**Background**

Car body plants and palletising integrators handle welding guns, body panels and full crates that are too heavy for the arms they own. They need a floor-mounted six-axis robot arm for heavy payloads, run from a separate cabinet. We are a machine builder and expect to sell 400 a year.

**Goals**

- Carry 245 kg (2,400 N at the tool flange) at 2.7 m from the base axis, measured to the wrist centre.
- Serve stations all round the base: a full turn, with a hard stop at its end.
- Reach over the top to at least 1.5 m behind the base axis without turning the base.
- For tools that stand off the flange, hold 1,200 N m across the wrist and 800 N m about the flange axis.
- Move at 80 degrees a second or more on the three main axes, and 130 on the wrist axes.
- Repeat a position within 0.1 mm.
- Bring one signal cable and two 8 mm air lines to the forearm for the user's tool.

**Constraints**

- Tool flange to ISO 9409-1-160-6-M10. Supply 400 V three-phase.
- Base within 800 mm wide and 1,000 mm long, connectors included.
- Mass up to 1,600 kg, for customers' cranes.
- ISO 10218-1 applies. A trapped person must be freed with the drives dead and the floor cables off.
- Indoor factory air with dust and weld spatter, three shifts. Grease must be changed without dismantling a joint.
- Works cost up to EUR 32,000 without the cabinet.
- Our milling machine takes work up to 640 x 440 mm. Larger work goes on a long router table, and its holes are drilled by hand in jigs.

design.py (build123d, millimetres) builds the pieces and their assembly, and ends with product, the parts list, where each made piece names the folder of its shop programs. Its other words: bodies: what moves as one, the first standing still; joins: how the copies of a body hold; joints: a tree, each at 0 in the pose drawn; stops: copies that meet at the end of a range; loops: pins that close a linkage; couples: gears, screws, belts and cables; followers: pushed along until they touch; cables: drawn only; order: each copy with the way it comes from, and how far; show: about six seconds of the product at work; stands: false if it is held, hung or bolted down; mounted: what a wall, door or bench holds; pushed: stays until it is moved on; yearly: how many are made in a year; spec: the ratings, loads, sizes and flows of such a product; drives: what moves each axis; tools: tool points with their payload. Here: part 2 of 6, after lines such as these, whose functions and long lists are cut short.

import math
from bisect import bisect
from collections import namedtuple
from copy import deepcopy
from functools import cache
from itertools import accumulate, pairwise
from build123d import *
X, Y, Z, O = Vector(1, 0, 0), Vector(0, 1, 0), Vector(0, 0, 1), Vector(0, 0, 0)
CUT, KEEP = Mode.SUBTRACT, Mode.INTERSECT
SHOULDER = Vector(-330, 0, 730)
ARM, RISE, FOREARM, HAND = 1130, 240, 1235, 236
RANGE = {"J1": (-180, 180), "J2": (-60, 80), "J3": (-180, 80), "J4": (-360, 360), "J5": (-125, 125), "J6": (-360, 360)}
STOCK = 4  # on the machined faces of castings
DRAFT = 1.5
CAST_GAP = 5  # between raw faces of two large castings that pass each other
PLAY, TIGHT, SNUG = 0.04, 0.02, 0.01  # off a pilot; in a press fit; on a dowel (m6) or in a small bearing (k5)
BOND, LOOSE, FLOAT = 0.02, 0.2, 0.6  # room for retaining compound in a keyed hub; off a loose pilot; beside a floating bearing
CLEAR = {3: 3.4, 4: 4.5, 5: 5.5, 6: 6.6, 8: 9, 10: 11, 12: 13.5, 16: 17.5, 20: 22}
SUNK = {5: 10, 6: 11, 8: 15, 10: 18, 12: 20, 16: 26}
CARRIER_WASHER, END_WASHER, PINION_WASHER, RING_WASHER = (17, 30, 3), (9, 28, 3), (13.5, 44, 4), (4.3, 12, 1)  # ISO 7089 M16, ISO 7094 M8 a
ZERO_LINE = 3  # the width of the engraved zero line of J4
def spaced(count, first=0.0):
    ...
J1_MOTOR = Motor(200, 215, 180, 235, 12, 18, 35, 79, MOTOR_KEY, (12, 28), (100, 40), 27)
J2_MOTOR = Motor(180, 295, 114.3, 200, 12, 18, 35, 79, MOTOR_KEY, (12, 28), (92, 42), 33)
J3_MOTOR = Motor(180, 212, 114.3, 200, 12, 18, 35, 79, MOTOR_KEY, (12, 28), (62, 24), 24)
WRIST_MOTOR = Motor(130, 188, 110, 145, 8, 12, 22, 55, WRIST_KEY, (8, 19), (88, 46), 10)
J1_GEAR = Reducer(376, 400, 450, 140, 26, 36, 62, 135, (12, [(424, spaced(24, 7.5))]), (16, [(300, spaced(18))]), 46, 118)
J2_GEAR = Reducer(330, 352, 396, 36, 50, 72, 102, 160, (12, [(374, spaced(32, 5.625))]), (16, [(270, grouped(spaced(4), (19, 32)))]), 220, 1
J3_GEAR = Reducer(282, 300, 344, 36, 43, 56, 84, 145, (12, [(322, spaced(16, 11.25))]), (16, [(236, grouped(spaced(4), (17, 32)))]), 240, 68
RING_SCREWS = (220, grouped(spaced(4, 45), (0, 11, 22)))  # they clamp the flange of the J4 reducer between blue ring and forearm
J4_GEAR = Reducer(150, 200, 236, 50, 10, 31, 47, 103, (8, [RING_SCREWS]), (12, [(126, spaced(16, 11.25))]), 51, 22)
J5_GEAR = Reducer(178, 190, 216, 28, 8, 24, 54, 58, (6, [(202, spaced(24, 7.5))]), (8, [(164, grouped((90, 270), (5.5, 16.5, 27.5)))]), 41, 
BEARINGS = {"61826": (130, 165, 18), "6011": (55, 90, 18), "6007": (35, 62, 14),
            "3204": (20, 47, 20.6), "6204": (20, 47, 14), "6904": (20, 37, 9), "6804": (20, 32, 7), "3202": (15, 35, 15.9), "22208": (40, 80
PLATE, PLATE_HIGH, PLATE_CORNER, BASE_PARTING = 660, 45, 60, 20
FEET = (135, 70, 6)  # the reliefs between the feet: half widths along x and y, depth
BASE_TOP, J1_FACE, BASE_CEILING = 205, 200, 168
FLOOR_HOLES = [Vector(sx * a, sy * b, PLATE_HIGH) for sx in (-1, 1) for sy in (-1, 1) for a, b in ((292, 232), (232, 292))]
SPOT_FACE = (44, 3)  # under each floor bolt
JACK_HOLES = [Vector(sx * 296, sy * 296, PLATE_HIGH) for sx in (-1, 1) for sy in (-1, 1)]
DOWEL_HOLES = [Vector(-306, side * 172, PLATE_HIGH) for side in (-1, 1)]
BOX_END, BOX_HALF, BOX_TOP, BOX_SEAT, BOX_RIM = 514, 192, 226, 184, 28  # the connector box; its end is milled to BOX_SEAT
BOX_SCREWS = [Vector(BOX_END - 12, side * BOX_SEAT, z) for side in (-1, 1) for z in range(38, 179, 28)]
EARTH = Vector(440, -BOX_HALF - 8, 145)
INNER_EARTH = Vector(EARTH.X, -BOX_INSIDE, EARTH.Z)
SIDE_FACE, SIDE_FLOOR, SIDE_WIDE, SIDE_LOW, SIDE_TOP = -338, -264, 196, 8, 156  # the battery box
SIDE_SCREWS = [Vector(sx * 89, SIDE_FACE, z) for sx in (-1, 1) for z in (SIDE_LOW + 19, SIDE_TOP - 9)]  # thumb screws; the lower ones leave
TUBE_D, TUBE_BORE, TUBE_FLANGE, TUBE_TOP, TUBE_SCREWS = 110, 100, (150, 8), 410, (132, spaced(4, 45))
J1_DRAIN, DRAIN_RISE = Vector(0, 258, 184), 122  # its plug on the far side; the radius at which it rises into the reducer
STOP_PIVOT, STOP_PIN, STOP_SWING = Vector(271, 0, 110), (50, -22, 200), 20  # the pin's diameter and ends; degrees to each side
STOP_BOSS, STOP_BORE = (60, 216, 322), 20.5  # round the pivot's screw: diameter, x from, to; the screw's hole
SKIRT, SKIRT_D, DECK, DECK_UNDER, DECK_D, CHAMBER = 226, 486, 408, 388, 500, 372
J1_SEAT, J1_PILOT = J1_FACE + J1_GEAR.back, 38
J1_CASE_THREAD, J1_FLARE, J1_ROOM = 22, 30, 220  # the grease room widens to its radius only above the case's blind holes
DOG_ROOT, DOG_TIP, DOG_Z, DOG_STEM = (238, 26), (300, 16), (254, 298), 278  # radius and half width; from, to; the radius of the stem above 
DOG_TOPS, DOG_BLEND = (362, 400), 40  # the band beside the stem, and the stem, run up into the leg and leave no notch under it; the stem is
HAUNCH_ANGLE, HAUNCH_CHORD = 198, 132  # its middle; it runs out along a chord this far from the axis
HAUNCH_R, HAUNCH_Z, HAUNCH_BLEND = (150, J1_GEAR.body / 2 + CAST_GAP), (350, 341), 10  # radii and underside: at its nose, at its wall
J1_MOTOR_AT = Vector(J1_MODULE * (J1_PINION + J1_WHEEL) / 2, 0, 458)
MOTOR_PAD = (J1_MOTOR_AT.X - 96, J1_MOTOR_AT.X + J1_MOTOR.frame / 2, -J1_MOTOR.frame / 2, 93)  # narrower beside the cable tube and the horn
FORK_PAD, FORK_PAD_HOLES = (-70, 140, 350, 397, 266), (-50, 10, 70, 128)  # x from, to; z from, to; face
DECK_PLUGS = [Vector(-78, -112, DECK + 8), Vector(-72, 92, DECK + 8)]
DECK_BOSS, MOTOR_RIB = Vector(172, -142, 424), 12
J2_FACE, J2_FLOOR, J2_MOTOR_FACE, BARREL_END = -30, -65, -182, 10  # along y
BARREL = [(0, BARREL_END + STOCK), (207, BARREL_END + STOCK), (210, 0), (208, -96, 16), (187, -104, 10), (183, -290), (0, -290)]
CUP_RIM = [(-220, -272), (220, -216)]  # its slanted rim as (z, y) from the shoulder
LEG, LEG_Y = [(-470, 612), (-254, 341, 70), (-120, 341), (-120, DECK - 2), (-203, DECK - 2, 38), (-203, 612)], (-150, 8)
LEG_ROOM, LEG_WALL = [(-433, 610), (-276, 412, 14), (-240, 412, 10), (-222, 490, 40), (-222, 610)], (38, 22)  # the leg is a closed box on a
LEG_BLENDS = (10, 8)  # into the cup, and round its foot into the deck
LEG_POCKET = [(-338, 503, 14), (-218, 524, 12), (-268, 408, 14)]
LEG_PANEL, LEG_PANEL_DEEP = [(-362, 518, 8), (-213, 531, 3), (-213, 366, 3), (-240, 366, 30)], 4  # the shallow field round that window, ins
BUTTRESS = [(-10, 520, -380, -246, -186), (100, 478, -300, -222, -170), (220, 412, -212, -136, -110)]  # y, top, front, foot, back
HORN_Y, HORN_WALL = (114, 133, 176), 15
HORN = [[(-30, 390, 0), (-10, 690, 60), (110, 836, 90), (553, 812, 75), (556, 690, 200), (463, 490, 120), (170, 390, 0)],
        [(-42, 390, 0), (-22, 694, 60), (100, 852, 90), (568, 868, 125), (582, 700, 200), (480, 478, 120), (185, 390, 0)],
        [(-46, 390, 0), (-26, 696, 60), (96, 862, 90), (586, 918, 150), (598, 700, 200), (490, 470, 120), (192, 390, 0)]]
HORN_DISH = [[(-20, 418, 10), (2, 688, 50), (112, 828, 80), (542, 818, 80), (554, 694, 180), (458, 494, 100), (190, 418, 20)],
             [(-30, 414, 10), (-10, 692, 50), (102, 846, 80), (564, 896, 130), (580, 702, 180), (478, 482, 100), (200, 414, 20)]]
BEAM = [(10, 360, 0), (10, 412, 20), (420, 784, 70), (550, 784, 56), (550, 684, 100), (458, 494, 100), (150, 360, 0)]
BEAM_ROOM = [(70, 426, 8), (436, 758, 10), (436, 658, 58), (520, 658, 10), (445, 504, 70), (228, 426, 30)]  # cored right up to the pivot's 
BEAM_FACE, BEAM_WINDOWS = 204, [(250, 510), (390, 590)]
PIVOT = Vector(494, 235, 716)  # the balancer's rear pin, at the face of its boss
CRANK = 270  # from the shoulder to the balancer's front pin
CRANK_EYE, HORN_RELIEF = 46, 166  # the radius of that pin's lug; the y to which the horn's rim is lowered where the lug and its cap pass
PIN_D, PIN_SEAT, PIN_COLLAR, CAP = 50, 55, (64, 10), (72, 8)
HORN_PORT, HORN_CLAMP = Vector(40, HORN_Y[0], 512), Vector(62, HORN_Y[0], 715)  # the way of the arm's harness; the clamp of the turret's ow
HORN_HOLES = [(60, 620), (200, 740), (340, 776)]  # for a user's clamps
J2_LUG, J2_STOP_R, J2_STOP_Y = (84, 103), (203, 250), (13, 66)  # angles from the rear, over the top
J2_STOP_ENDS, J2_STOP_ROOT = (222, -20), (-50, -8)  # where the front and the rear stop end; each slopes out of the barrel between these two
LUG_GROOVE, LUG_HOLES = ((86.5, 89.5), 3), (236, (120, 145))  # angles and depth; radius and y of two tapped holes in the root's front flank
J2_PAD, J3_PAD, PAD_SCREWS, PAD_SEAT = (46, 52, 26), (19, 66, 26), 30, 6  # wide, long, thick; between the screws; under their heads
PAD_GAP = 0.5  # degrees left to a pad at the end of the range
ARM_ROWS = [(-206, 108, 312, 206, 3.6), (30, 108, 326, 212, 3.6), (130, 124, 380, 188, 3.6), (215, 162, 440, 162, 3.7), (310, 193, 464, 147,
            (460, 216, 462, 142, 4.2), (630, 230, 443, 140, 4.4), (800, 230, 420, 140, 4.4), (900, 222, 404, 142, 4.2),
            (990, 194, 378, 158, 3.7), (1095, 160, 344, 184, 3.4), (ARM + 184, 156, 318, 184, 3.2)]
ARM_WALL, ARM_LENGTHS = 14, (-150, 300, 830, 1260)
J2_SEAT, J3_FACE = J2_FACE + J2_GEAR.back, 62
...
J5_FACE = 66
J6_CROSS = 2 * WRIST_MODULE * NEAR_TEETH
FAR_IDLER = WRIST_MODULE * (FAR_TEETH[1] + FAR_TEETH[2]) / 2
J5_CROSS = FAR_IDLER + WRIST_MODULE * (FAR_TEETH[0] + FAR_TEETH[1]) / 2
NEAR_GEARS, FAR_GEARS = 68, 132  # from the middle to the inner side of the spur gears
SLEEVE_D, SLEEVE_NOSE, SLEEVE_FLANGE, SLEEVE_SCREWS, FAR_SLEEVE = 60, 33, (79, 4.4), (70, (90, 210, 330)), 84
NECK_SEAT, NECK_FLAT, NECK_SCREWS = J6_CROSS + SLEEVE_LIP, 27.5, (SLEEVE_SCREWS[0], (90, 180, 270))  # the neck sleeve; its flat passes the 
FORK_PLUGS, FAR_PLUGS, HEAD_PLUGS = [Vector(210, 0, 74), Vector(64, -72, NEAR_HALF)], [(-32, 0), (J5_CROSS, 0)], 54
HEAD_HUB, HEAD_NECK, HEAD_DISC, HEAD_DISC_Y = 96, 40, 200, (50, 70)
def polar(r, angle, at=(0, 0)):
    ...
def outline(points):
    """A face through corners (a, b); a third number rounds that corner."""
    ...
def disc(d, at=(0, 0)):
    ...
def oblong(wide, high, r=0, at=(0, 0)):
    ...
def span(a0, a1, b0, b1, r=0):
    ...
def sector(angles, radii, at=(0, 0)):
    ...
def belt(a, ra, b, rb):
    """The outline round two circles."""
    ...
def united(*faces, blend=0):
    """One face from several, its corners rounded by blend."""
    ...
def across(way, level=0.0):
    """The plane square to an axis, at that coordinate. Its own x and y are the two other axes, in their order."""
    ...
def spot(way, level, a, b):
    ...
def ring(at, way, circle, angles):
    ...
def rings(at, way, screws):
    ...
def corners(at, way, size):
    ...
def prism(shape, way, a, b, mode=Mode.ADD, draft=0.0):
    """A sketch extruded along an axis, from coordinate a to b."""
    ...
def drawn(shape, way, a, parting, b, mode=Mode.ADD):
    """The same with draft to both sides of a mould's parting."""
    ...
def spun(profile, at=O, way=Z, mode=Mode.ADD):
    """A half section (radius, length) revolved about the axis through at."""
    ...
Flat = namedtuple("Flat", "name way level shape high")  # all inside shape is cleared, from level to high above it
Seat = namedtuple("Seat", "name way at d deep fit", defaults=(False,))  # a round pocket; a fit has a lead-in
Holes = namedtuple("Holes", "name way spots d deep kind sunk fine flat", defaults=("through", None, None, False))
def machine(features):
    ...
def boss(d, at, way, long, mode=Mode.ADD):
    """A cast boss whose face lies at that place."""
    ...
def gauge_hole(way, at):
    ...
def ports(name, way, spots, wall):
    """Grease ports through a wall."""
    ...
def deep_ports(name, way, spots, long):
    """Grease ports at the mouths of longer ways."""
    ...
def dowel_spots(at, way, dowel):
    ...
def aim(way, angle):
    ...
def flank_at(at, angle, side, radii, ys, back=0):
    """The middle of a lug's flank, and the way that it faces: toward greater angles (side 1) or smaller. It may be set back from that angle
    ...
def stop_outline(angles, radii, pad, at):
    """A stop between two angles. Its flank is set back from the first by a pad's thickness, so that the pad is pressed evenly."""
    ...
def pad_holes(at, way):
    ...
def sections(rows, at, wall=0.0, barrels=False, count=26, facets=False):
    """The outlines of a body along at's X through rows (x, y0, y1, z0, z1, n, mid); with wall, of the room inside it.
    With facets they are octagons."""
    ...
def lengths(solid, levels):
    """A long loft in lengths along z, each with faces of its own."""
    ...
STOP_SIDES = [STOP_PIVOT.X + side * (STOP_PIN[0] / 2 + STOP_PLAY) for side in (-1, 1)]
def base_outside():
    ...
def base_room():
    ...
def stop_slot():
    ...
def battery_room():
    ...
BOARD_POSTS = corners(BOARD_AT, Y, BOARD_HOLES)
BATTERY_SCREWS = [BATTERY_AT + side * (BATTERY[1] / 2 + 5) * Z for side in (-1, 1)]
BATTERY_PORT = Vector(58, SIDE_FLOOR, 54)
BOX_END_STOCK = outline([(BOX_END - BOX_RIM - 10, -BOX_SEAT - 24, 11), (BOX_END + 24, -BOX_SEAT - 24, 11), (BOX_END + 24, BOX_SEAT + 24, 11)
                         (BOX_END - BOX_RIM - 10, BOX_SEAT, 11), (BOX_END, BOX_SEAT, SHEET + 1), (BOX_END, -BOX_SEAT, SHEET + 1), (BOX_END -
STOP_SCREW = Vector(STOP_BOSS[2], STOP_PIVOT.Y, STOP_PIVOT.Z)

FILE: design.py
BASE_CUTS = [
    *[Flat("feet", -Z, 0, span(sx * (FEET[0] - 6), sx * (PLATE / 2 + 14), sy * (FEET[1] - 6), sy * (PLATE / 2 + 14), 11), STOCK + 1) for sx in (-1, 1) for sy in (-1, 1)],
    Flat("ceiling", -Z, BASE_CEILING, disc(340), STOCK + 1),
    Flat("top", Z, BASE_TOP, disc(492), STOCK + 1),
    Seat("reducer pilot", Z, BASE_TOP * Z, J1_GEAR.carrier, BASE_TOP - J1_FACE, True),
    Seat("cable tube bore", Z, J1_FACE * Z, TUBE_D, J1_FACE - BASE_CEILING + 1, True),
    Seat("cable tube mouth", -Z, BASE_CEILING * Z, TUBE_D + 1, 3, True),
    Flat("drain pad", Z, 150, span(-40, 40, J1_DRAIN.Y, J1_DRAIN.Y + 26, 11), 50),
    *[Seat("spot face", Z, p, *SPOT_FACE) for p in FLOOR_HOLES],
    *[Flat("connector face", way, level, BOX_END_STOCK, 130) for way, level in ((Z, BOX_TOP - 116), (-Z, BOX_TOP - 114))],
    *[Flat("battery box face", way, level, span(-116, 116, SIDE_FACE - 24, SIDE_FACE, 11), 90) for way, level in ((Z, 80), (-Z, 82))],
    Holes("floor bolts", Z, [p - SPOT_FACE[1] * Z for p in FLOOR_HOLES], CLEAR[20], PLATE_HIGH - SPOT_FACE[1] + 1),
    Holes("dowels", Z, DOWEL_HOLES, 20, PLATE_HIGH + 1, "reamed"),
    Holes("jack screws", Z, JACK_HOLES, 12, PLATE_HIGH - 7, "tapped through"),
    Holes("carrier screws", Z, rings(J1_FACE * Z, Z, J1_GEAR.face_screws), CLEAR[16], J1_FACE - BASE_CEILING + 1),
    Holes("cable tube", -Z, ring(BASE_CEILING * Z, Z, *TUBE_SCREWS), 6, 14, "tapped"),
    Holes("zero mark", -Y, [Vector(x, -255, 186) for x in (14, 46)], 6, 10, "tapped"),
    gauge_hole(Y, J1_DRAIN - 22 * Z),
    *deep_ports("drain", Y, [J1_DRAIN], J1_DRAIN.Y - DRAIN_RISE + 3),
    Holes("drain rise", Z, [Vector(0, DRAIN_RISE, J1_FACE)], 8, J1_FACE - J1_DRAIN.Z - 2, "blind"),
    Holes("stop pivot", X, [STOP_SCREW], STOP_BORE, STOP_BOSS[2] - STOP_SIDES[1] + 1),
    Holes("stop pivot thread", X, [Vector(STOP_SIDES[0], STOP_PIVOT.Y, STOP_PIVOT.Z)], 20, STOP_SIDES[0] - STOP_BOSS[1] + 1, "tapped through"),
    *[Holes("connector plate", side * Y, [p for p in BOX_SCREWS if p.Y * side > 0], 5, 11, "tapped") for side in (-1, 1)],
    Holes("earth", -Y, [EARTH], 8, INNER_EARTH.Y - EARTH.Y + 1, "tapped through"),
    Holes("side cover", -Y, SIDE_SCREWS, 5, 11, "tapped"),
    Holes("board and battery", -Y, BOARD_POSTS + BATTERY_SCREWS, 3, 8, "tapped"),
    Holes("battery leads", -Y, [BATTERY_PORT], 20, 22),
]


def make_base():
    with BuildPart() as p:
        add(base_outside())
        add([base_room(), battery_room(), stop_slot()], mode=CUT)
        machine(BASE_CUTS)
    return p.part


# ================================================================ turret
AXLE = (SHOULDER.X, SHOULDER.Z)
J2_STOPS = [(J2_LUG[1] + RANGE["J2"][1] + PAD_GAP, J2_STOP_ENDS[0]), (J2_LUG[0] + RANGE["J2"][0] - PAD_GAP, J2_STOP_ENDS[1])]
J2_PADS = [flank_at(SHOULDER, angles[0], side, J2_STOP_R, J2_STOP_Y, J2_PAD[2]) for angles, side in zip(J2_STOPS, (-1, 1))]
J2_PLUGS = [SHOULDER + Vector(x, J2_MOTOR_FACE + 8, 112) for x in (-15, 15)]


def motor_post(motor, at, floor, face):
    """The hollow post in a cup on which a motor stands."""
    lobes = [disc(29, polar(motor.circle / 2, a, at)) for a in spaced(4, 45)]
    prism(united(disc(182, at), *lobes), Y, floor + 6, face - STOCK)


def lofted(levels, outlines, mode=Mode.ADD):
    add(Solid.make_loft([(across(Y, y) * outline(points)).outer_wire() for y, points in zip(levels, outlines)]), mode=mode)


@cache
def turret_outside():
    with BuildPart() as p:
        spun(BARREL, SHOULDER, Y)
        (z0, y0), (z1, y1) = CUP_RIM
        prism(outline([(y0, SHOULDER.Z + z0), (y1, SHOULDER.Z + z1), (-300, SHOULDER.Z + z1), (-300, SHOULDER.Z + z0)]), X, SHOULDER.X - 220, SHOULDER.X + 220, CUT)
        with BuildPart() as leg:
            prism(outline(LEG), Y, *LEG_Y)
            fillet(leg.faces().sort_by(Axis.Y)[0].edges(), 9)
        fillet([edge for edge in p.edges(Select.NEW) if edge.center().Y < -100], LEG_BLENDS[0])
        prism(outline(LEG_PANEL), Y, LEG_Y[0] - 1, LEG_Y[0] + LEG_PANEL_DEEP, CUT, draft=20)
        lofted([row[0] for row in BUTTRESS], [[(front, top, 6), (foot, 352), (foot + 40, 352), (back, DECK - 4), (front + 32, top, 6)] for _, top, front, foot, back in BUTTRESS])
        spun([(0, SKIRT - STOCK), (SKIRT_D / 2, SKIRT - STOCK), (SKIRT_D / 2, 338), (DECK_D / 2, 346, 5), (DECK_D / 2, DECK, 12), (0, DECK)])
        fillet(p.edges(Select.NEW).filter_by(Axis.Z).sort_by(Axis.Y)[0], LEG_BLENDS[1])
        prism(sector((176, 204), (238, 262)), Z, 316, DOG_TOPS[0])  # J1 stop dog
        dog = outline([(-DOG_ROOT[0], -DOG_ROOT[1]), (-DOG_ROOT[0], DOG_ROOT[1]), (-DOG_TIP[0], DOG_TIP[1], 3), (-DOG_TIP[0], -DOG_TIP[1], 3)])
        prism(dog, Z, *DOG_Z)
        prism((dog & disc(2 * DOG_STEM)).face(), Z, DOG_Z[1], DOG_TOPS[1])
        fillet(p.edges(Select.NEW).filter_by(GeomType.ELLIPSE).sort_by(SortBy.LENGTH)[-1], DOG_BLEND)
        for side in (-1, 1):
            prism(span(*FORK_PAD[:4], 5), Y, side * 190, side * (FORK_PAD[4] + STOCK))
        spun([(0, DECK - 6), (88, DECK - 6), (88, DECK + 1), (72, DECK + 2, 10), (72, 442), (0, 442)], J1_MOTOR_AT.X * X)
        prism(span(*MOTOR_PAD, 14), Z, 440, J1_MOTOR_AT.Z + STOCK)
        prism(oblong(MOTOR_RIB, 40, 3, (J1_MOTOR_AT.X, MOTOR_PAD[2] + 22)), Z, DECK - 2, 442)
        boss(34, DECK_BOSS, Z, 24)
        for at in DECK_PLUGS:
            spun([(0, -14), (26, -14), (21, 0, 3), (0, 0)], at)
        lofted(HORN_Y, HORN)
        lofted((HORN_Y[0] + HORN_WALL, HORN_Y[2] + 1), HORN_DISH, CUT)
        swept = CRANK + CRANK_EYE + CAST_GAP
        spun([(0, HORN_RELIEF), (swept, HORN_RELIEF), (swept + 12, HORN_Y[2] + 2), (0, HORN_Y[2] + 2)], SHOULDER, Y, CUT)
        prism(outline(BEAM), Y, HORN_Y[0] + 8, BEAM_FACE)
        spun([(0, HORN_Y[0] + 5), (62, HORN_Y[0] + 5), (52, PIVOT.Y + STOCK), (0, PIVOT.Y + STOCK)], Vector(PIVOT.X, 0, PIVOT.Z), Y)
        prism(belt((70, 800), 11, (235, 790), 11), Y, HORN_Y[0] + 4, HORN_Y[0] - 4, draft=12)
        for angles in J2_STOPS:
            with BuildPart():
                (inner, outer), (foot, knee) = J2_STOP_R, J2_STOP_ROOT
                spun([(inner, foot - 4), (outer, knee), (outer, J2_STOP_Y[1]), (inner, J2_STOP_Y[1])], SHOULDER, Y)
                prism(stop_outline(angles, (inner - 5, outer + 5), J2_PAD, AXLE), Y, foot - 10, J2_STOP_Y[1] + 10, KEEP)
    return p.part


@cache
def shoulder_cup():
    with BuildPart() as p:
        spun([(0, J2_FLOOR), (172, J2_FLOOR, 12), (176, -330), (0, -330)], SHOULDER, Y)
        with BuildPart(mode=CUT):
            motor_post(J2_MOTOR, AXLE, J2_FLOOR, J2_MOTOR_FACE)
            prism(span(AXLE[0] - 32, AXLE[0] + 32, AXLE[1] + 60, AXLE[1] + 128, 10), Y, J2_FLOOR + 6, J2_PLUGS[0].Y)
    return p.part


@cache
def shoulder_room():
    with BuildPart() as p:
        r = J2_GEAR.carrier / 2 - STOCK
        spun([(0, J2_MOTOR_FACE + 24), (72, J2_MOTOR_FACE + 24, 10), (76, J2_FACE + STOCK), (r, J2_FACE + STOCK), (r, 70), (0, 70)], SHOULDER, Y)
        prism(span(AXLE[0] - 23, AXLE[0] + 23, AXLE[1] + 60, AXLE[1] + 119, 4), Y, J2_PLUGS[0].Y + 22, J2_FACE + 10)
    return p.part


@cache
def turret_room():
    with BuildPart() as p:
        r, wide = J1_GEAR.body / 2 - STOCK, J1_GEAR.flange / 2 + 3 - STOCK
        spun([(0, SKIRT - 60), (wide, SKIRT - 60), (wide, J1_SEAT - STOCK), (r, J1_SEAT - STOCK), (r, J1_SEAT + J1_FLARE), (J1_ROOM, J1_SEAT + J1_FLARE + J1_ROOM - r, 10), (J1_ROOM, DECK_UNDER, 20),
              (104, DECK_UNDER, 6), (98, CHAMBER - 1 - STOCK), (52, CHAMBER - 1 - STOCK), (52, DECK - 10), (0, DECK - 10)])
        with BuildPart(mode=CUT):
            (nose, wall), toe = HAUNCH_R, HAUNCH_R[0] - 2 * HAUNCH_BLEND
            corner = [(*at, HAUNCH_BLEND) for at in ((wall, HAUNCH_Z[1]), (nose, HAUNCH_Z[0]), (nose, DECK_UNDER))]
            spun([(wall, J1_SEAT), *corner, (toe, DECK_UNDER), (toe, DECK), (SKIRT_D / 2, DECK), (SKIRT_D / 2, J1_SEAT)])
            prism(Rot(0, 0, HAUNCH_ANGLE) * span(HAUNCH_CHORD, DECK_D, -DECK_D, DECK_D), Z, SKIRT, DECK, KEEP)
        prism(disc(66, (J1_MOTOR_AT.X, 0)), Z, 380, J1_MOTOR_AT.Z + 40)
    return p.part


@cache
def leg_pocket():
    with BuildPart() as p:
        prism(outline(LEG_ROOM), Y, LEG_Y[0] + LEG_WALL[0], LEG_Y[1] - LEG_WALL[1])
        spun([(r, y - 0.5) for r, y, *_ in BARREL], SHOULDER, Y, CUT)
        prism(outline(LEG_POCKET), Y, LEG_Y[0] - 30, LEG_Y[0] + LEG_WALL[0] + 2, draft=DRAFT)
    return p.part


@cache
def beam_room():
    with BuildPart() as p:
        prism(outline(BEAM_ROOM), Y, HORN_Y[0] + HORN_WALL, BEAM_FACE - HORN_WALL)
        for at in BEAM_WINDOWS:
            prism(disc(56, at), Y, BEAM_FACE - HORN_WALL - 2, BEAM_FACE + 30)
    return p.part


@cache
def pin_room(x, z):
    with BuildPart() as p:
        prism(disc(PIN_D - 2 * STOCK, (x, z)), Y, HORN_Y[0] - 10, PIVOT.Y + 20)
    return p.part


def turret_rooms():
    return [shoulder_cup(), shoulder_room(), turret_room(), leg_pocket(), beam_room(), pin_room(PIVOT.X, PIVOT.Z)]


SIDES = (("near", -1), ("far", 1))
J1_SEAL = (TUBE_D, 130, 12)
TURRET_CUTS = [
    Flat("skirt", -Z, SKIRT, disc(SKIRT_D + 24), STOCK + 1),
    Seat("reducer flange", -Z, SKIRT * Z, J1_GEAR.flange + 6, J1_SEAT - SKIRT),
    Seat("reducer pilot", -Z, J1_SEAT * Z, J1_GEAR.body, J1_PILOT, True),
    Flat("bearing boss", -Z, CHAMBER - 1, disc(204), STOCK + 1),
    Seat("centre gear bearing", -Z, (CHAMBER - 1) * Z, BEARINGS["61826"][1] + SNUG, BEARINGS["61826"][2] + FLOAT, True),
    Seat("bearing relief", -Z, (CHAMBER - 1 + BEARINGS["61826"][2] + FLOAT) * Z, 152, 2),
    Seat("seal", Z, DECK * Z, J1_SEAL[1], J1_SEAL[2], True),
    Seat("tube way", Z, (DECK - J1_SEAL[2]) * Z, TUBE_D + 6, 6),
    Flat("motor pad", Z, J1_MOTOR_AT.Z, span(MOTOR_PAD[0] - 4, MOTOR_PAD[1] + 4, MOTOR_PAD[2] - 4, MOTOR_PAD[3] + 1, 14), STOCK + 1),
    Seat("J1 motor pilot", Z, J1_MOTOR_AT, J1_MOTOR.pilot, 6, True),
    Seat("pinion way", Z, J1_MOTOR_AT - 6 * Z, 76, 66),
    Flat("barrel end", Y, BARREL_END, disc(444, AXLE).cut(*[stop_outline((a - side * 0.3, b + side * 0.3), (J2_STOP_R[0] - 1, 260), J2_PAD, AXLE) for (a, b), side in zip(J2_STOPS, (1, -1))]).face(), 16),
    Seat("carrier pilot", Y, SHOULDER + BARREL_END * Y, J2_GEAR.carrier, BARREL_END - J2_FACE, True),
    Flat("pivot boss", Y, PIVOT.Y, disc(124, (PIVOT.X, PIVOT.Z)), STOCK + 1),
    Seat("pivot pin", Y, PIVOT, PIN_D, PIN_SEAT + 1, True),
    Flat("motor post", -Y, J2_MOTOR_FACE, disc(244, AXLE), STOCK + 1),
    Seat("J2 motor pilot", -Y, SHOULDER + J2_MOTOR_FACE * Y, J2_MOTOR.pilot, 6, True),
    Seat("input gear way", -Y, SHOULDER + (J2_MOTOR_FACE + 6) * Y, 60, 20),
    Seat("pivot cap", -Y, Vector(PIVOT.X, HORN_Y[0], PIVOT.Z), CAP[0] + 8, 5),
    Seat("harness way", -Y, HORN_PORT, GROMMET_HOLE, HORN_WALL + 4),
    *[Flat(f"{name} fork pad", side * Y, side * FORK_PAD[4], span(FORK_PAD[0] - 12, FORK_PAD[1] + 12, FORK_PAD[2] - 12, FORK_PAD[3] + 12, 11), STOCK + 1) for name, side in SIDES],
    Holes("J1 case", -Z, rings(J1_SEAT * Z, Z, J1_GEAR.case_screws), 12, J1_CASE_THREAD, "tapped"),
    Holes("J1 motor", Z, ring(J1_MOTOR_AT, Z, J1_MOTOR.circle, spaced(4, 45)), 12, 19, "tapped through"),
    ports("J1 grease", Z, DECK_PLUGS, 32),
    Holes("J2 carrier", -Y, rings(SHOULDER + J2_FLOOR * Y, Y, J2_GEAR.face_screws), CLEAR[16], J2_FACE - J2_FLOOR + 1, sunk=(SUNK[16], 2)),
    Holes("J2 motor", -Y, ring(SHOULDER + J2_MOTOR_FACE * Y, Y, J2_MOTOR.circle, spaced(4, 45)), 12, 24, "tapped"),
    ports("J2 grease", -Y, J2_PLUGS, 23),
    Holes("harness clamps", -Y, [spot(Y, HORN_Y[0], *at) for at in HORN_HOLES], 8, HORN_WALL + 1, "tapped through"),
    Holes("bundle clamp", -Y, [HORN_CLAMP + side * BUNDLE_SCREWS / 2 * X for side in (-1, 1)], 6, 12, "tapped"),
    Holes("deck boss", Z, [DECK_BOSS], 10, 18, "tapped"),
    *[pad_holes(at, way) for at, way in J2_PADS],
    gauge_hole(Y, Vector(0, SKIRT_D / 2, SKIRT + 18)),
    gauge_hole(X, SHOULDER + Vector(J2_STOP_R[1], sum(J2_STOP_Y) / 2, 0)),
    *[Holes(f"{name} fork pad", side * Y, [Vector(x, side * FORK_PAD[4], 372) for x in FORK_PAD_HOLES], 12, 20, "tapped") for name, side in SIDES],
]


def make_turret():
    with BuildPart() as p:
        add(turret_outside())
        for room in turret_rooms():
            add(room, mode=CUT)
        machine(TURRET_CUTS)
    return p.part


# ================================================================ lower arm
ARM_FRAME = Plane(O, Z, -X)
ARM_SECTIONS = [(z, inner, outer, -half, half, (n, n), 0) for z, inner, outer, half, n in ARM_ROWS]
ARM_ROOM = [(z, inner + thicker, outer - thicker, *rest) for z, inner, outer, *rest in ARM_SECTIONS[:-2] + ARM_SECTIONS[-1:] for thicker in [0.2 * (min(rest[1], 184) - 140)]]  # the hubs have thicker walls
HUBS = [(O, J2_GEAR, J2_SEAT, J2_FACE + J2_GEAR.long + 4), (ARM * Z, J3_GEAR, J3_SEAT, J3_FACE + J3_GEAR.long + 4)]  # place, reducer, its seat, floor behind it
CRANK_AT = Vector(*polar(CRANK, math.degrees(math.atan2(PIVOT.Z - SHOULDER.Z, PIVOT.X - SHOULDER.X))))
CRANK_PIN = Vector(CRANK_AT.X, PIVOT.Y, CRANK_AT.Y)
J3_PADS = [flank_at(ARM * Z, angles[k], 2 * k - 1, radii, J3_STOP_Y) for k, (angles, radii) in enumerate(J3_LUGS)]


@cache
def arm_outside():
    with BuildPart() as p:
        add(list(lengths(Solid.make_loft(sections(ARM_SECTIONS, ARM_FRAME, barrels=True, count=34)), ARM_LENGTHS)))
        spun([(0, J2_SEAT - STOCK), (J2_RING / 2, J2_SEAT - STOCK), (J2_RING / 2, 112, 20), (202, 122, 20), (196, 200), (0, 200)], O, Y)
        prism(sector(*J2_STOP_RING), Y, J2_SEAT - STOCK, 110)
        spun([(0, J3_COLLAR - STOCK), (189, J3_COLLAR - STOCK), (189, 168, 14), (176, 186, 20), (172, 250), (0, 250)], ARM * Z, Y)
        for (at, *_), face in zip(HUBS, HUB_FACES):
            spun([(0, 270), (HUB_COVER / 2 + 14, 270), (HUB_COVER / 2 + 3, face + STOCK), (0, face + STOCK)], at, Y)
        prism(belt((150, 0), 92, (CRANK_AT.X, CRANK_AT.Y), CRANK_EYE), Y, PIVOT.Y - PIN_SEAT - 3, PIVOT.Y + STOCK)
        (front, near), (under, far) = J3_LUGS
        prism(sector(front, (160, near[1]), (0, ARM)), Y, J3_COLLAR, J3_STOP_Y[1] + 22)
        prism(outline([polar(r, a, (0, ARM)) for r, a in ((near[1], front[0] + 1), (160, front[0] + 1), (172, front[0] - 32))]), Y, J3_STOP_Y[1] + 4, J3_STOP_Y[1] + 18)
        prism(sector(under, far, (0, ARM)), Y, J3_COLLAR, J3_STOP_Y[1] + 6)  # the forearm's other stop passes inside it
        prism(sector(under, (160, far[1]), (0, ARM)), Y, J3_STOP_Y[1] + 4, 244)
        for at, way in HUB_DRAINS:
            boss(28, at, way, 30)
        for z, face in ARM_PADS:
            drawn(span(face - 50, face, z - 12, z + 12, 4), X, -104, 0, 104)
        prism(sector(J2_LUG, J2_STOP_R), Y, J2_STOP_Y[0], J2_SEAT + 2)
        prism(sector(J2_LUG, (180, J2_STOP_R[1])), Y, J2_SEAT, 196)  # the lug's root, in the hub and the arm's wall
        prism(sector(LUG_GROOVE[0], (J2_STOP_R[0] - 2, J2_STOP_R[1] + 2)), Y, J2_STOP_Y[0] - 1, J2_STOP_Y[0] + LUG_GROOVE[1], CUT)
    return p.part

@cache
def arm_room():
    with BuildPart() as p:
        add(Solid.make_loft(sections(ARM_ROOM, ARM_FRAME, ARM_WALL, barrels=True, count=20, facets=True), ruled=True))
        for (at, gear, seat, floor), face in zip(HUBS, HUB_FACES):
            spun([(0, 60), (gear.body / 2 + 24, 60), (gear.body / 2 + 21, floor + 8), (gear.body / 2 + 10, floor + 16), (0, floor + 16)], at, Y, CUT)
            spun([(0, face - 28), (HUB_COVER / 2 + 6, face - 28), (HUB_COVER / 2 + 20, face - 14), (HUB_COVER / 2 + 20, 420), (0, 420)], at, Y, CUT)
            spun([(0, 275), (HUB_PORT / 2, 275), (HUB_PORT / 2, face + 60), (0, face + 60)], at, Y)
        prism(oblong(OVAL[0] + 24, OVAL[1] + 24, OVAL[0] / 2 + 12, (0, OVAL_Z)), Y, OVAL_FACE - 20, OVAL_FACE + OVAL_WALL, CUT)
        prism(oblong(OVAL[0] - 2 * STOCK, OVAL[1] - 2 * STOCK, OVAL[0] / 2 - STOCK, (0, OVAL_Z)), Y, OVAL_FACE - 60, OVAL_FACE + 40)
        for at, way in HUB_DRAINS:
            boss(32, at, way, 50, CUT)
        prism(oblong(BUNDLE_CLAMP[0] + 6, BUNDLE_CLAMP[1] + 6, 6, (ARM_CLAMP.X, ARM_CLAMP.Z)), Y, ARM_CLAMP.Y, ARM_CLAMP.Y + 40, CUT)
        boss(26, ARM_EARTH, -Y, 40, CUT)
    return p.part


@cache
def hub_room(k):
    at, gear, seat, floor = HUBS[k]
    r, wide = gear.body / 2, (gear.flange / 2 + 3 - STOCK if k else gear.body / 2 - STOCK + 1)
    with BuildPart() as p:
        spun([(0, seat - 80), (wide, seat - 80), (wide, seat - STOCK), (r - STOCK, seat - STOCK), (r - STOCK, floor - 2), (r - STOCK - 2, floor), (0, floor)], at, Y)
    return p.part


def arm_rooms():
    return [arm_room(), hub_room(0), hub_room(1), pin_room(CRANK_AT.X, CRANK_AT.Y)]


ARM_CUTS = [
    Flat("shoulder face", -Y, J2_SEAT, (disc(J2_RING + 52) - sector((J2_LUG[0] - 1, J2_LUG[1] + 1), (J2_STOP_R[0] - 1, 260))).face(), STOCK + 1),
    Seat("J2 case", -Y, J2_SEAT * Y, J2_GEAR.body, HUBS[0][3] - J2_SEAT - 2, True),
    Flat("elbow collar", -Y, J3_COLLAR, disc(382, (0, ARM)), STOCK + 1),
    Seat("J3 flange", -Y, ARM * Z + J3_COLLAR * Y, J3_GEAR.flange + 6, J3_SEAT - J3_COLLAR),
    Seat("J3 case", -Y, ARM * Z + J3_SEAT * Y, J3_GEAR.body, HUBS[1][3] - J3_SEAT - 2, True),
    Flat("oval rim", -Y, OVAL_FACE, oblong(OVAL[0] + 8, OVAL[1] + 8, OVAL[0] / 2 + 4, (0, OVAL_Z)), 14),
    Flat("oval window", -Y, OVAL_FACE + OVAL_WALL + 2, oblong(*OVAL, OVAL[0] / 2, (0, OVAL_Z)), OVAL_WALL + 3),
    Seat("pin cap", -Y, CRANK_PIN - (PIN_SEAT + 3) * Y, CAP[0] + 4, 2),
    *[Flat("cover seat", Y, face, disc(HUB_COVER + 12, (0, at.Z)), 45) for (at, *_), face in zip(HUBS, HUB_FACES)],
    Flat("crank lug", Y, PIVOT.Y, disc(96, (CRANK_AT.X, CRANK_AT.Y)), STOCK + 1),
    Seat("crank pin", Y, CRANK_PIN, PIN_D, PIN_SEAT + 2, True),
    *[Holes("reducer case", -Y, rings(at + seat * Y, Y, gear.case_screws), 12, 24, "tapped") for at, gear, seat, _ in HUBS],
    Holes("extra stops", -Y, ring(J2_SEAT * Y, Y, *J2_RING_HOLES), 10, 18, "tapped"),
    *[ports("grease", Y, ring(at + (floor + 16) * Y, Y, *HUB_PLUGS), 17) for at, _, _, floor in HUBS],
    Holes("user pads", Y, [Vector(x, face, z) for z, face in ARM_PADS for x in (-30, 30)], 8, 10, "tapped"),
    *[holes for at, way in HUB_DRAINS for holes in deep_ports("drain", way, [at], 48)],
    Holes("bundle clamp", -Y, [ARM_CLAMP + side * BUNDLE_SCREWS / 2 * X for side in (-1, 1)], 6, 12, "tapped"),
    Holes("earth", -Y, [ARM_EARTH], 8, 17, "tapped"),
    Holes("zero mark", aim(Y, J2_LUG[1] + 90), [spot(Y, y, *polar(LUG_HOLES[0], J2_LUG[1])) for y in LUG_HOLES[1]], 8, 10, "tapped"),
    *[pad_holes(at, way) for at, way in J3_PADS],
    gauge_hole(X, Vector(J2_RING / 2, 86, 0)),
    gauge_hole(X, Vector(189, 156, ARM)),
    *[Holes("hub cover", Y, ring(at + face * Y, Y, *HUB_SCREWS), 6, 12, "tapped") for (at, *_), face in zip(HUBS, HUB_FACES)],
]


def make_lower_arm():
    with BuildPart() as p:
        add(arm_outside())
        for room in arm_rooms():
            add(room, mode=CUT)
        machine(ARM_CUTS)
    return p.part


# ================================================================ forearm
FOREARM_FRAME = Plane(O, X, -Y)
FOREARM_SECTIONS = [(x, low, top, -far, near, (n, m), 0) for x, low, top, far, near, n, m in FOREARM_ROWS]
JOINT, PIN = -RISE * Z, (0, -RISE)  # the elbow's axis
MOTOR_SPOTS = {name: polar(REAR_MODULE * (REAR_PINIONS[name] + REAR_WHEELS[name]) / 2, a) for name, a in MOTOR_ANGLES.items()}
J3_STOPS = [(edge + side * PAD_GAP, edge + side * J3_FIN) for edge, side in ((J3_LUGS[0][0][0] - RANGE["J3"][1], -1), (J3_LUGS[1][0][1] - 360 - RANGE["J3"][0], 1))]
ELBOW_PORT, ELBOW_PORT_D = JOINT + Vector(-62, -36, 122), 72  # the way of the cables of J3 into the cup
CLAMP_SCREWS = [at + side * 2 * CLAMP_PITCH * Z for at in CLAMPS for side in (-1, 1)]
BRACKET_PAD = (BRACKET_AT.X - BRACKET_FOOT - 6, USER_PORT.X + USER_PORT_D / 2 + 9, BRACKET_AT.Z - BRACKET_WIDE / 2 - 5, BRACKET_AT.Z + BRACKET_WIDE / 2 + 5)
BRACKET_SPOTS = [BRACKET_AT + Vector(x, 0, z) for x, z in BRACKET_SCREWS]
CHAMBER_WALL, J6_LOBE = 28, GEAR_PLANES["J6"] - 9  # the room for the larger pinion of J6 begins only behind the elbow's cup
J4_ROOM_R, J4_SEAL_SEAT = J4_GEAR.body / 2 - STOCK, NOSE + J4_ROOM[2]
J4_WALL_PLUGS = ring((NOSE + sum(J4_ROOM[:2]) / 2) * X, X, *CHAMBER_PLUGS)  # in line with those of the gear chamber


def tip(module, teeth):
    return module * (teeth + 2)


def gear_chamber(grow=0):
    return united(disc(146 + 2 * grow), *[disc(62 + 2 * grow, at) for at in MOTOR_SPOTS.values()])


def j6_lobe(grow=0):
    return disc(tip(REAR_MODULE, REAR_PINIONS["J6"]) + 10 + 2 * grow, MOTOR_SPOTS["J6"])


def motor_plate_outline(grow=0, r=26):
    (y0, z0), (y1, z1), half = MOTOR_SPOTS["J5"], MOTOR_SPOTS["J4"], WRIST_MOTOR.frame / 2 + grow
    return outline([(y0 - half, -z0 - half, r + grow), (y0 + half + 14, -z0 - half, 30), (y1 + 8 + grow, z1 - half, 30), (y1 + half, z1 - half, r + grow),
                    (y1 + half, z1 + half, r + grow), (y0 + half + 14, z0 + half, 30), (y0 - half, z0 + half, r + grow)])


def arm_sweep(grow=0):
    """Room for the lower arm's hub and lugs as the elbow turns."""
    r = J3_LUGS[1][1][1] + CAST_GAP + grow
    spun([(0, 121 - grow), (r, 121 - grow, 4), (r + 7, 200), (0, 200)], JOINT, Y, CUT)


def side_flat(grow=0):
    x0, x1, y = SIDE_FLAT
    prism(outline([(x0 - 70, y - 16 + grow), (x0, y + grow), (x1, y + grow), (x1 + 70, y - 24 + grow), (x1 + 70, y - 60), (x0 - 70, y - 60)]), Z, -100, 100, CUT)


@cache
def forearm_outside():
    with BuildPart() as p:
        body, r = Solid.make_loft(sections(FOREARM_SECTIONS, FOREARM_FRAME)), ELBOW_CUP / 2
        add(body)
        spun([(0, 220), (r - 3, 220), (r + 1, 0), (r - 3, -240), (0, -240)], JOINT, Y)
        fillet(p.edges(Select.NEW), CUP_BLEND)
        prism(outline([(y, z - RISE, *corner) for z, y, *corner in ELBOW_RIM] + [(-260, 190 - RISE), (-260, -190 - RISE)]), X, -200, 200, CUT)
        prism(disc(ELBOW_CUP + 4 * CUP_BLEND, PIN), Y, CUP_END + STOCK, 240, CUT)
        add(body)  # only the cup and its blend end there
        side_flat()
        arm_sweep()
        prism(outline(SHROUD), Y, -200, 200, CUT)
        prism(sector(STOP_RING[:2], (150, STOP_RING[2] - 8), PIN), Y, STOP_RING[3] + 5, CUP_END)
        for a in STOP_RING_HOLES[1]:
            prism(sector((a - 5, a + 5), (150, STOP_RING[2]), PIN), Y, STOP_RING[3], CUP_END + 1)
        for x, long, wide, top in TOP_PADS:
            drawn(outline([(x - long / 2, 96), (x + long / 2, 96), (x + long / 2, top, 3), (x - long / 2, top, 3)]), Y, -wide / 2, 0, wide / 2)
        prism(oblong(SERVICE[0] + 4, SERVICE[1] + 4, 8, (SERVICE_AT.X, SERVICE_AT.Z)), Y, -96, SERVICE_AT.Y - STOCK, draft=DRAFT)
        for a, b in [pair for holes in BRACKET_HOLES + BAR_HOLES for pair in pairwise(holes)]:
            prism(belt(a, 12, b, 12.1), Y, -136, BOSS_FACE, draft=DRAFT)
        prism(span(BLOCK_AT.X, -140, BLOCK_AT.Z - BLOCK[1] / 2, BLOCK_AT.Z + BLOCK[1] / 2), Y, BLOCK_AT.Y - BLOCK[0] / 2, BLOCK_AT.Y + BLOCK[0] / 2)
        for at in CLAMPS:
            prism(oblong(CLAMP[1] + 8, CLAMP[0] + 8, 9, (at.X, at.Z)), Y, at.Y - 64, at.Y, draft=DRAFT)
        prism(span(*BRACKET_PAD, 16), Y, BRACKET_AT.Y - 38, BRACKET_AT.Y + STOCK, draft=DRAFT)
        for angles, (_, radii) in zip(J3_STOPS, J3_LUGS):
            prism(stop_outline(angles, radii, J3_PAD, PIN), Y, 96, J3_STOP_Y[1])
        for at in J4_PLUGS:
            boss(24, at, Y, 34)
    return p.part


@cache
def forearm_hollow():
    with BuildPart() as p:
        add(Solid.make_loft(sections(FOREARM_SECTIONS, FOREARM_FRAME, FOREARM_WALL)))
        arm_sweep(FOREARM_WALL)
    return p.part


@cache
def forearm_room():
    with BuildPart() as p:
        add(forearm_hollow())
        rim, hub, mouth = (NOSE + x for x in J4_ROOM)
        prism(oblong(500, 500), X, rim + FOREARM_WALL, LEDGE - LEDGE_THICK, KEEP)
        spun([(0, rim), (130, rim), (130, rim + FOREARM_WALL + 1), (66, hub + FOREARM_WALL, 6), (J4_POCKET / 2 + 8, mouth + FOREARM_WALL, 6), (0, mouth + FOREARM_WALL)], O, X, CUT)
        side_flat(FOREARM_WALL)
        prism(disc(ELBOW_CUP + 6, PIN), Y, -220, 200, CUT)
        prism(disc(J3_GEAR.flange + 6 + 2 * FOREARM_WALL, PIN), Y, CUP_END - FOREARM_WALL, 200, CUT)
        prism(sector((J3_STOPS[0][1] - 9, J3_STOPS[1][1] - 2), (180, J3_LUGS[1][1][1] + 4), PIN), Y, J3_FIN_ROOT, 200, CUT)
        prism(gear_chamber(16), X, GEAR_FLOOR - CHAMBER_WALL, LEDGE, CUT)
        prism(j6_lobe(16), X, J6_LOBE - FOREARM_WALL, LEDGE, CUT)
        way = J4_TUBE[0] / 2 - 1
        spun([(0, NOSE - 90), (J4_ROOM_R, NOSE - 90), (J4_ROOM_R, rim, 4), (J4_POCKET / 2, hub, 4), (J4_POCKET / 2, mouth - STOCK), (way, mouth - STOCK), (way, mouth + 30), (0, mouth + 30)], O, X)
        prism(disc(ELBOW_PORT_D, (ELBOW_PORT.X, ELBOW_PORT.Y)), Z, ELBOW_PORT.Z - 12, ELBOW_PORT.Z + 56)
        prism(oblong(SERVICE[0] - 48, SERVICE[1] - 32, 12, (SERVICE_AT.X, SERVICE_AT.Z)), Y, -60, SERVICE_AT.Y - 50)
        prism(oblong(*[size - 2 * SERVICE_RIM[0] for size in SERVICE], 12, (SERVICE_AT.X, SERVICE_AT.Z)), Y, -60, SERVICE_AT.Y + SERVICE_RIM[1])
    return p.part


@cache
def shroud_room():
    with BuildPart() as p:
        add(forearm_hollow())
        prism(oblong(500, 500), X, LEDGE + STOCK, 400, KEEP)
        prism(motor_plate_outline(3, 12), X, LEDGE + STOCK, 400)
        prism(gear_chamber(), X, GEAR_FLOOR + STOCK, LEDGE + 10)
        prism(j6_lobe(), X, J6_LOBE, LEDGE + 10)
        prism(disc(72), X, GEAR_FLOOR - 14, GEAR_FLOOR + 10)
    return p.part


@cache
def elbow_cup():
    with BuildPart() as p:
        r = ELBOW_CUP / 2 - 10
        spun([(0, J3_FLOOR), (r - 3, J3_FLOOR, 12), (r, -240), (0, -240)], JOINT, Y)
        with BuildPart(mode=CUT):
            motor_post(J3_MOTOR, PIN, J3_FLOOR, J3_MOTOR_FACE)
            prism(span(-16, 16, PIN[1] + 60, J3_PLUG.Z + 16, 10), Y, J3_FLOOR + 6, J3_PLUG.Y)
    return p.part


@cache
def elbow_room():
    with BuildPart() as p:
        r = J3_GEAR.carrier / 2 - STOCK
        spun([(0, J3_MOTOR_FACE + 24), (72, J3_MOTOR_FACE + 24, 10), (76, J3_FACE + STOCK), (r, J3_FACE + STOCK), (r, 160), (0, 160)], JOINT, Y)
        prism(span(-7, 7, PIN[1] + 60, J3_PLUG.Z + 7, 4), Y, J3_PLUG.Y + 22, J3_FACE + 10)
    return p.part


FOREARM_CUTS = [
    Flat("nose", -X, NOSE, disc(RING_D + 24), STOCK + 1),
    Seat("reducer pilot", -X, NOSE * X, J4_GEAR.body, J4_GEAR.long - J4_GEAR.back + 1, True),
    Seat("seal face", -X, (J4_SEAL_SEAT - STOCK) * X, J4_POCKET - 2, STOCK),
    Seat("seal", -X, J4_SEAL_SEAT * X, J4_BACK_SEAL[1], J4_BACK_SEAL[2], True),
    Seat("way behind the seal", -X, (J4_SEAL_SEAT + J4_BACK_SEAL[2]) * X, J4_TUBE[0] + 9, FOREARM_WALL - J4_BACK_SEAL[2] + 1),
    Flat("ledge", X, LEDGE, motor_plate_outline(1), STOCK + 1),
    Seat("chamber floor", X, (GEAR_FLOOR + STOCK) * X, 112, STOCK),
    Seat("J4 tube bearing", X, GEAR_FLOOR * X, BEARINGS["6011"][1] + SNUG, BEARINGS["6011"][2], True),
    Seat("guard collar", X, (GEAR_FLOOR - BEARINGS["6011"][2]) * X, *GUARD_COLLAR),
    Seat("J4 tube way", X, (GEAR_FLOOR - BEARINGS["6011"][2] - GUARD_COLLAR[1]) * X, GUARD[0], CHAMBER_WALL - BEARINGS["6011"][2] - GUARD_COLLAR[1] + 1),
    Flat("cup end", Y, CUP_END, united(disc(ELBOW_CUP, PIN), sector((0, 176), (100, J3_GEAR.flange / 2 + 3), PIN)), 22),
    Seat("carrier pilot", Y, JOINT + CUP_END * Y, J3_GEAR.carrier, CUP_END - J3_FACE, True),
    Flat("bracket pad", Y, BRACKET_AT.Y, span(BRACKET_PAD[0] - 4, BRACKET_PAD[1] + 2, BRACKET_PAD[2] - 2, BRACKET_PAD[3] + 4, 16), STOCK + 1),
    Seat("cable way", Y, USER_PORT, USER_PORT_D, 44),
    Flat("zero line", -Y, -119.5, oblong(26, ZERO_LINE, ZERO_LINE / 2, (NOSE + 10, 0)), 3),
    Flat("motor post", -Y, J3_MOTOR_FACE, disc(244, PIN), STOCK + 1),
    Seat("motor pilot", -Y, JOINT + J3_MOTOR_FACE * Y, J3_MOTOR.pilot, 6, True),
    Seat("input gear way", -Y, JOINT + (J3_MOTOR_FACE + 6) * Y, 60, 20),
    Flat("service pad", -Y, SERVICE_AT.Y, oblong(SERVICE[0] + 6, SERVICE[1] + 6, 11, (SERVICE_AT.X, SERVICE_AT.Z)), STOCK + 1),
    Holes("blue ring", -X, ring(NOSE * X, X, *RING_SCREWS), 8, 22, "tapped"),
    Holes("motor plate", X, [spot(X, LEDGE, *at) for at in PLATE_SCREWS], 8, 18, "tapped"),
    Holes("dowels", X, [spot(X, LEDGE, *at) for at in PLATE_DOWELS], DOWEL[0] - SNUG, DOWEL[1] / 2 + 2, "reamed"),
    ports("chamber plugs", X, ring((GEAR_FLOOR + STOCK) * X, X, *CHAMBER_PLUGS), CHAMBER_WALL + STOCK + 1),
    ports("J4 wall plugs", -X, J4_WALL_PLUGS, 2 * FOREARM_WALL + 2),
    *deep_ports("J4 grease", Y, J4_PLUGS, 48),
    Holes("bearing keepers", X, ring(GEAR_FLOOR * X, X, *J4_KEEPERS), 4, 11, "tapped"),
    Holes("J3 carrier", -Y, rings(JOINT + J3_FLOOR * Y, Y, J3_GEAR.face_screws), CLEAR[16], J3_FACE - J3_FLOOR + 1, sunk=(CARRIER_WASHER[1] + 2, 2)),
    Holes("carrier dowel", Y, dowel_spots(JOINT + J3_FACE * Y, Y, J3_GEAR.dowel), J3_GEAR.dowel[0][0], J3_GEAR.dowel[0][1] / 2 + 2, "reamed"),
    ports("J3 grease", -Y, [J3_PLUG], 23),
    Holes("J3 motor", -Y, ring(JOINT + J3_MOTOR_FACE * Y, Y, J3_MOTOR.circle, spaced(4, 45)), 12, 24, "tapped"),
    Holes("extra stops", -Y, ring(JOINT + STOP_RING[3] * Y, Y, *STOP_RING_HOLES), 10, CUP_END + 2 - STOP_RING[3], "tapped through"),
    Holes("service plate", -Y, corners(SERVICE_AT, Y, SERVICE_SCREWS), 5, 11, "tapped"),
    Holes("brackets", -Y, [spot(Y, BOSS_FACE, *at) for pair in BRACKET_HOLES + BAR_HOLES for at in pair], 8, 15, "tapped"),
    Holes("user pads", Z, [Vector(x, y, top) for x, _, wide, top in TOP_PADS for y in ((-28, 28) if wide > 60 else (0,))], 10, 18, "tapped"),
    Holes("harness clamps", Y, CLAMP_SCREWS, 6, 11, "tapped"),
    Holes("harness bracket", Y, BRACKET_SPOTS, 8, 14, "tapped"),
    Holes("elbow block", -X, corners(BLOCK_AT, X, BLOCK_SCREWS), 8, 11, "tapped"),
    Holes("zero mark", -Y, [Vector(NOSE + 36, -119, 0)], 8, 10, "tapped"),
    gauge_hole(X, JOINT + Vector(ELBOW_CUP / 2 - 1, 88, 0)),
]


def make_forearm():
    with BuildPart() as p:
        add(forearm_outside())
        for room in (forearm_room(), shroud_room(), elbow_cup(), elbow_room()):
            add(room, mode=CUT)
        machine(FOREARM_CUTS)
    return p.part


# ================================================================ wrist fork and head
SWING = 180 - RANGE["J5"][1]  # between the head and the forearm when the wrist is fully bent


def near_outline(grow=0):
    half, r = NEAR_HALF + grow, NEAR_NOSE + grow
    face = (disc(2 * r) & span(-r - 1, 0, -half, half)).face()
    face = face.fillet_2d(20 + grow, [v for v in face.vertices() if v.X < -1])
    return united(face, outline([(0, -half), (NEAR_END + grow, -half, 52 + grow), (NEAR_END + grow, half, 52 + grow), (0, half)]))


def far_cheek(*more):
    return united(disc(FAR_D), belt((FAR_IDLER, 0), 66, (J5_CROSS, 0), 58), *more, blend=12)


def far_outline():
    return far_cheek(outline([(x, -z) for x, z in GUSSET] + GUSSET[::-1]))


@cache
def fork_slot():
    """Where the head swings."""
    clear, reach = HEAD_NECK + 2.5, 260
    foot = polar(clear, SWING - 90)
    tip = polar(reach, SWING, foot)
    with BuildPart() as p:
        prism(united(outline([(-reach, -tip[1]), (tip[0], -tip[1]), (clear / math.sin(math.radians(SWING)), 0), tip, (-reach, tip[1])]), disc(HEAD_HUB + 6)), Y, NEAR_IN, FAR_IN)
        prism(disc(HEAD_DISC + 6), Y, HEAD_DISC_Y[0] - 11, FAR_IN)
    return p.part


@cache
def fork_outside():
    with BuildPart() as p:
        spun(NECK, O, X)
        prism(near_outline(), Y, NEAR_FACE - STOCK, NEAR_IN)
        prism(belt((J6_CROSS - 30, 0), 52, (J6_CROSS, 0), 44), Y, NEAR_IN - 2, 0)
        prism(far_cheek(), Y, FAR_IN, FAR_FACE - GUSSET_THICK)
        prism(far_outline(), Y, FAR_FACE - GUSSET_THICK, FAR_FACE + STOCK)
        prism(belt((120, 0), 48, (J5_CROSS, 0), 52), Y, 0, FAR_IN + 2)
        prism(span(-HUB_D / 2 - 2, -90, -46, 46, 3), X, FORK_FLANGE + 9, HUB_FRONT + STOCK)  # pad for the zero mark
        boss(24, FORK_PLUGS[0], Z, 16)
        add(fork_slot(), mode=CUT)
    return p.part


@cache
def fork_room():
    with BuildPart() as p:
        nose, bore, pilot = J6_CROSS + SLEEVE_NOSE, SLEEVE_D / 2 - STOCK, HUB_PILOT / 2 - STOCK
        spun([(0, J6_CROSS - 26), (14, J6_CROSS - 26, 8), (31, J6_CROSS - 8, 8), (31, nose - 5), (bore, nose), (bore, NECK_SEAT + STOCK), (pilot, NECK_SEAT + STOCK, 3), (pilot, HUB_FRONT + 60), (0, HUB_FRONT + 60)], O, X)
        prism(disc(FAR_SLEEVE - 2 * STOCK, (J5_CROSS, 0)), Y, 20, FAR_FACE + 40)
        prism(disc(SLEEVE_D - 2 * STOCK, (J6_CROSS, 0)), Y, -10, NEAR_FACE - 30)
    return p.part


@cache
def fork_bore():
    with BuildPart() as p:
        spun([(0, FAR_IN - 1), (J5_GEAR.body / 2 - STOCK, FAR_IN - 1), (J5_GEAR.body / 2 - STOCK, J5_FACE + J5_GEAR.front + STOCK), (J5_GEAR.flange / 2 - STOCK, J5_FACE + J5_GEAR.front + STOCK),
              (J5_GEAR.flange / 2 - STOCK, FAR_FACE + 40), (0, FAR_FACE + 40)], O, Y)
    return p.part


J5_SEAT = J5_FACE + J5_GEAR.front
NEAR_AXES = [0, J6_CROSS / 2, J6_CROSS]
IDLER_SEAT = NEAR_GEARS - 1  # the top of the boss under the near idler's bearing
